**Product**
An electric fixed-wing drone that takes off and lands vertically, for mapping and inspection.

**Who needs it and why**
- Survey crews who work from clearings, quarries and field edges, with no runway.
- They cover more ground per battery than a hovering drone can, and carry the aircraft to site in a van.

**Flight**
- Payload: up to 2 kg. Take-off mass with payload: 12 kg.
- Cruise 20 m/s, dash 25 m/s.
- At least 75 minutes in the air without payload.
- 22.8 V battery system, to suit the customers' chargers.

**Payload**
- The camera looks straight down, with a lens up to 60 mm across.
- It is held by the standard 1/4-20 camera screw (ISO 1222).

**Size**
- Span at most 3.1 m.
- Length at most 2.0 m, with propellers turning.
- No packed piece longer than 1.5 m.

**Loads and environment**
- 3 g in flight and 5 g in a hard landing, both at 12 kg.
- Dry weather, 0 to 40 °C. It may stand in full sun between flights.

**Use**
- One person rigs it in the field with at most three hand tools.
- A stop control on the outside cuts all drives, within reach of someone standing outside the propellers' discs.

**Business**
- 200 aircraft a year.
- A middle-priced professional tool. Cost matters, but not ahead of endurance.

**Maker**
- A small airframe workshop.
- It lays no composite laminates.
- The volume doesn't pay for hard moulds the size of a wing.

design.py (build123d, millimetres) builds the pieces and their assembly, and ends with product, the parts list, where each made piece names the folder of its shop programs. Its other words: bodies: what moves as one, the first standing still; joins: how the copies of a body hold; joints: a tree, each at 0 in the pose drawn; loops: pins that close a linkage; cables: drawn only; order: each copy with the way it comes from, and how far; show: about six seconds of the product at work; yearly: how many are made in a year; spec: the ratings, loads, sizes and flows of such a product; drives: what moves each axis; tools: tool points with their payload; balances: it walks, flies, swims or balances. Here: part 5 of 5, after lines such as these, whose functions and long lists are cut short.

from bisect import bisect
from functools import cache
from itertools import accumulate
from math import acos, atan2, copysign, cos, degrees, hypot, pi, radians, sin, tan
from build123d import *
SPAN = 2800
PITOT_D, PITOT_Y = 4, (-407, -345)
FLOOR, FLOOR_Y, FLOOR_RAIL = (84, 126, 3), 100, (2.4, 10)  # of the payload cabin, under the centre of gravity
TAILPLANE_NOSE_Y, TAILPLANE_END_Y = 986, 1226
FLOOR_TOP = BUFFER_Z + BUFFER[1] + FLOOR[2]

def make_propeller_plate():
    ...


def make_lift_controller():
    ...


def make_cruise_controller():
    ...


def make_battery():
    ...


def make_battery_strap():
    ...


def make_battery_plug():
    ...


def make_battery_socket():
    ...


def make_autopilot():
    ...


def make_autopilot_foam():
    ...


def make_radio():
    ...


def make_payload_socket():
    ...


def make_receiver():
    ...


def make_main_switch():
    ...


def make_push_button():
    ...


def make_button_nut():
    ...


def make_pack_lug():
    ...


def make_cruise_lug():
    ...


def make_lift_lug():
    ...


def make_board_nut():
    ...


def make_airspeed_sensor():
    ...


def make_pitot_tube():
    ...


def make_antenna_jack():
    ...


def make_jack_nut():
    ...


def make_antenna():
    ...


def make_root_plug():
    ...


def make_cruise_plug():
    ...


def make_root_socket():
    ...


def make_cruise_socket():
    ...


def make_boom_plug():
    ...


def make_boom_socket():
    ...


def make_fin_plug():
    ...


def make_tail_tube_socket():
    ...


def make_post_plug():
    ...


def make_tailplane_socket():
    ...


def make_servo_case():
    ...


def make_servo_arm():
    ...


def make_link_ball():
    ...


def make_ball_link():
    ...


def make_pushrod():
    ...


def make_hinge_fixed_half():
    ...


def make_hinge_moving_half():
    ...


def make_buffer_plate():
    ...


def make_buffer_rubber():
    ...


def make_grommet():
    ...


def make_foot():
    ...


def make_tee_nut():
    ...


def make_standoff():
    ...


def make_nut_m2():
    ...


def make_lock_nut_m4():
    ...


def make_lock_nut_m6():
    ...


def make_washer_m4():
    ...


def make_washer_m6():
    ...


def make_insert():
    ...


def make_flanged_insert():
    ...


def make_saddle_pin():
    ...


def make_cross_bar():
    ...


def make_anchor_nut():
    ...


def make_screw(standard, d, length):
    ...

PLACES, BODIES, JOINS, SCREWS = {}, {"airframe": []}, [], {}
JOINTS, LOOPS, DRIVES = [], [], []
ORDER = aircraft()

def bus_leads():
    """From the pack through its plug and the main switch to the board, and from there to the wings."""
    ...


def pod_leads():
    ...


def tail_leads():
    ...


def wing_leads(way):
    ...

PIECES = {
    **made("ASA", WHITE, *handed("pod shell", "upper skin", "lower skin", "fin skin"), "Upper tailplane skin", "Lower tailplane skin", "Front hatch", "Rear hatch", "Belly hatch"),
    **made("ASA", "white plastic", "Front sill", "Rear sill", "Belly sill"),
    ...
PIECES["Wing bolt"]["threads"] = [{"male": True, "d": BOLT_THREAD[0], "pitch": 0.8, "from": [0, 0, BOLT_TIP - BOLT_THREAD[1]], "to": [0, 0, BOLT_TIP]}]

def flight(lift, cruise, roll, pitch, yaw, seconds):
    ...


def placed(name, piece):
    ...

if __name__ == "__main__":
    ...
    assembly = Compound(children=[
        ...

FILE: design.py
        *placed("Propeller plate", make_propeller_plate()),  # Propeller plate
        *placed("Lift controller", make_lift_controller()),  # Lift controller
        *placed("Cruise controller", make_cruise_controller()),  # Cruise controller
        *placed("Battery", make_battery()),  # Battery
        *placed("Battery strap", make_battery_strap()),  # Battery strap
        *placed("Battery plug", make_battery_plug()),  # Battery plug
        *placed("Battery socket", make_battery_socket()),  # Battery socket
        *placed("Autopilot", make_autopilot()),  # Autopilot
        *placed("Autopilot foam", make_autopilot_foam()),  # Autopilot foam
        *placed("Radio", make_radio()),  # Radio
        *placed("Receiver", make_receiver()),  # Receiver
        *placed("Main switch", make_main_switch()),  # Main switch
        *placed("Stop button", make_push_button()),  # Stop button
        *placed("Safety switch", make_push_button()),  # Safety switch
        *placed("Button nut", make_button_nut()),  # Button nut
        *placed("Pack lug", make_pack_lug()),  # Pack lug
        *placed("Lift lug", make_lift_lug()),  # Lift lug
        *placed("Cruise lug", make_cruise_lug()),  # Cruise lug
        *placed("Board nut", make_board_nut()),  # Board nut
        *placed("Airspeed sensor", make_airspeed_sensor()),  # Airspeed sensor
        *placed("Payload socket", make_payload_socket()),  # Payload socket
        *placed("Pitot tube", make_pitot_tube()),  # Pitot tube
        *placed("Antenna jack", make_antenna_jack()),  # Antenna jack
        *placed("Jack nut", make_jack_nut()),  # Jack nut
        *placed("Antenna", make_antenna()),  # Antenna
        *placed("Root plug", make_root_plug()),  # Root plug
        *placed("Root socket", make_root_socket()),  # Root socket
        *placed("Cruise plug", make_cruise_plug()),  # Cruise plug
        *placed("Cruise socket", make_cruise_socket()),  # Cruise socket
        *placed("Boom plug", make_boom_plug()),  # Boom plug
        *placed("Boom socket", make_boom_socket()),  # Boom socket
        *placed("Fin plug", make_fin_plug()),  # Fin plug
        *placed("Tail tube socket", make_tail_tube_socket()),  # Tail tube socket
        *placed("Post plug", make_post_plug()),  # Post plug
        *placed("Tailplane socket", make_tailplane_socket()),  # Tailplane socket
        *placed("Servo case", make_servo_case()),  # Servo case
        *placed("Servo arm", make_servo_arm()),  # Servo arm
        *placed("Ball link", make_ball_link()),  # Ball link
        *placed("Link ball", make_link_ball()),  # Link ball
        *placed("Hinge fixed half", make_hinge_fixed_half()),  # Hinge fixed half
        *placed("Hinge moving half", make_hinge_moving_half()),  # Hinge moving half
        *placed("Buffer plate", make_buffer_plate()),  # Buffer plate
        *placed("Buffer rubber", make_buffer_rubber()),  # Buffer rubber
        *placed("Grommet", make_grommet()),  # Grommet
        *placed("Anchor nut", make_anchor_nut()),  # Anchor nut
        *placed("Tee nut", make_tee_nut()),  # Tee nut
        *placed("Standoff", make_standoff()),  # Standoff
        *placed("Flanged insert", make_flanged_insert()),  # Flanged insert
        *placed("Saddle pin", make_saddle_pin()),  # Saddle pin
        *placed("Cross bar", make_cross_bar()),  # Cross bar
        *placed("Pushrod", make_pushrod()),  # Pushrod
        *placed("Nut M2", make_nut_m2()),  # Nut M2
        *placed("Lock nut M4", make_lock_nut_m4()),  # Lock nut M4
        *placed("Lock nut M6", make_lock_nut_m6()),  # Lock nut M6
        *placed("Washer M4", make_washer_m4()),  # Washer M4
        *placed("Washer M6", make_washer_m6()),  # Washer M6
        *placed("Insert", make_insert()),  # Insert
        *placed("Foot", make_foot()),  # Foot
        *placed("Button screw M3x6", make_screw("ISO7380", 3, 6)),  # Button screw M3x6
        *placed("Tapping screw 2.2x6.5", make_screw("TAPPING", 2.2, 6.5)),  # Tapping screw 2.2x6.5
        *placed("Button screw M3x5", make_screw("ISO7380", 3, 5)),  # Button screw M3x5
        *placed("Button screw M5x8", make_screw("ISO7380", 5, 8)),  # Button screw M5x8
        *placed("Cap screw M3x8", make_screw("ISO4762", 3, 8)),  # Cap screw M3x8
        *placed("Countersunk screw M3x8", make_screw("ISO10642", 3, 8)),  # Countersunk screw M3x8
        *placed("Cap screw M2x10", make_screw("ISO4762", 2, 10)),  # Cap screw M2x10
        *placed("Cap screw M2x8", make_screw("ISO4762", 2, 8)),  # Cap screw M2x8
        *placed("Cap screw M3x16", make_screw("ISO4762", 3, 16)),  # Cap screw M3x16
        *placed("Cap screw M3x6", make_screw("ISO4762", 3, 6)),  # Cap screw M3x6
        *placed("Cap screw M3x12", make_screw("ISO4762", 3, 12)),  # Cap screw M3x12
        *placed("Button screw M3x8", make_screw("ISO7380", 3, 8)),  # Button screw M3x8
        *placed("Button screw M3x12", make_screw("ISO7380", 3, 12)),  # Button screw M3x12
        *placed("Button screw M4x30", make_screw("ISO7380", 4, 30)),  # Button screw M4x30
    ])

product = {
    "name": "T-tail fixed-wing VTOL drone",
    "yearly": 200,
    "pieces": PIECES,
    "bodies": BODIES,
    "joins": JOINS,
    "joints": JOINTS,
    "loops": LOOPS,
    "drives": DRIVES,
    "tools": [{"on": "Payload floor-1", "at": [0, FLOOR_Y, FLOOR_TOP], "payload_kg": 2}],
    "balances": True,
    # Rails. Bus: the pack through the QS8-S, the main switch and the board's shunt by 6 AWG: 22.8 V, 70 A hovering, 168 A for the seconds of a transition,
    #   262 A with all six motors at their peak. The stop button in the fin's foot, by two pins of the fin plug, opens the main switch, which cuts all drives; so does a short circuit.
    #   Each of the board's four converters has a 4 A fuse.
    #   5 V, 3 A: autopilot, and through it radio, receiver, airspeed sensor and safety switch. 12 V, 3 A: payload socket.
    #   7.4 V, 5 A: the two aileron servos, 2.1 A each at stall. A second 7.4 V, 5 A: the servos of elevator and rudder.
    # Lift motors, 100 A a wing at their peak: by 8 AWG through three 40 A pins a pole of the root plug and the 150 A boom plug,
    #   then by 12 AWG to a 60 A controller in each mount; three phase leads each.
    # Cruise motors, 31 A at full throttle on a fresh pack: by 12 AWG through the 40 A pins of the cruise plug to a 40 A controller under each nacelle; three phase leads each.
    # The motors are sensorless and brake electrically. Throttle signals and their return go with the grey leads, from the autopilot through the same plugs.
    # Servos: three-core leads, from the root plugs (six of their seven signal pins are used) and the fin plug, the elevator's through the plug in the fin cap.
    # The safety switch in the pod's side and the radio's kill command stop all outputs.
    # The leads are laid before the skins close. Each has a plug and a hand's length of slack at its servo, controller, motor or connector, which are not drawn
    "cables": bus_leads() + pod_leads() + tail_leads() + wing_leads(1) + wing_leads(-1),
    "order": ORDER,
    "show": [flight(3, 0, 0, 0, 0, 1.5), flight(5, 3, 0, -0.6, 0, 1.2), flight(5, 6, 1, 1, 1, 1.1), flight(5, 9, -1, -1, -1, 1.2), flight(6, 11, 0, 0, 0, 1)],
    "spec": {"size": [SPAN, TAILPLANE_END_Y - PITOT_Y[0], None], "grams": 9700, "volts": 22.8},
}
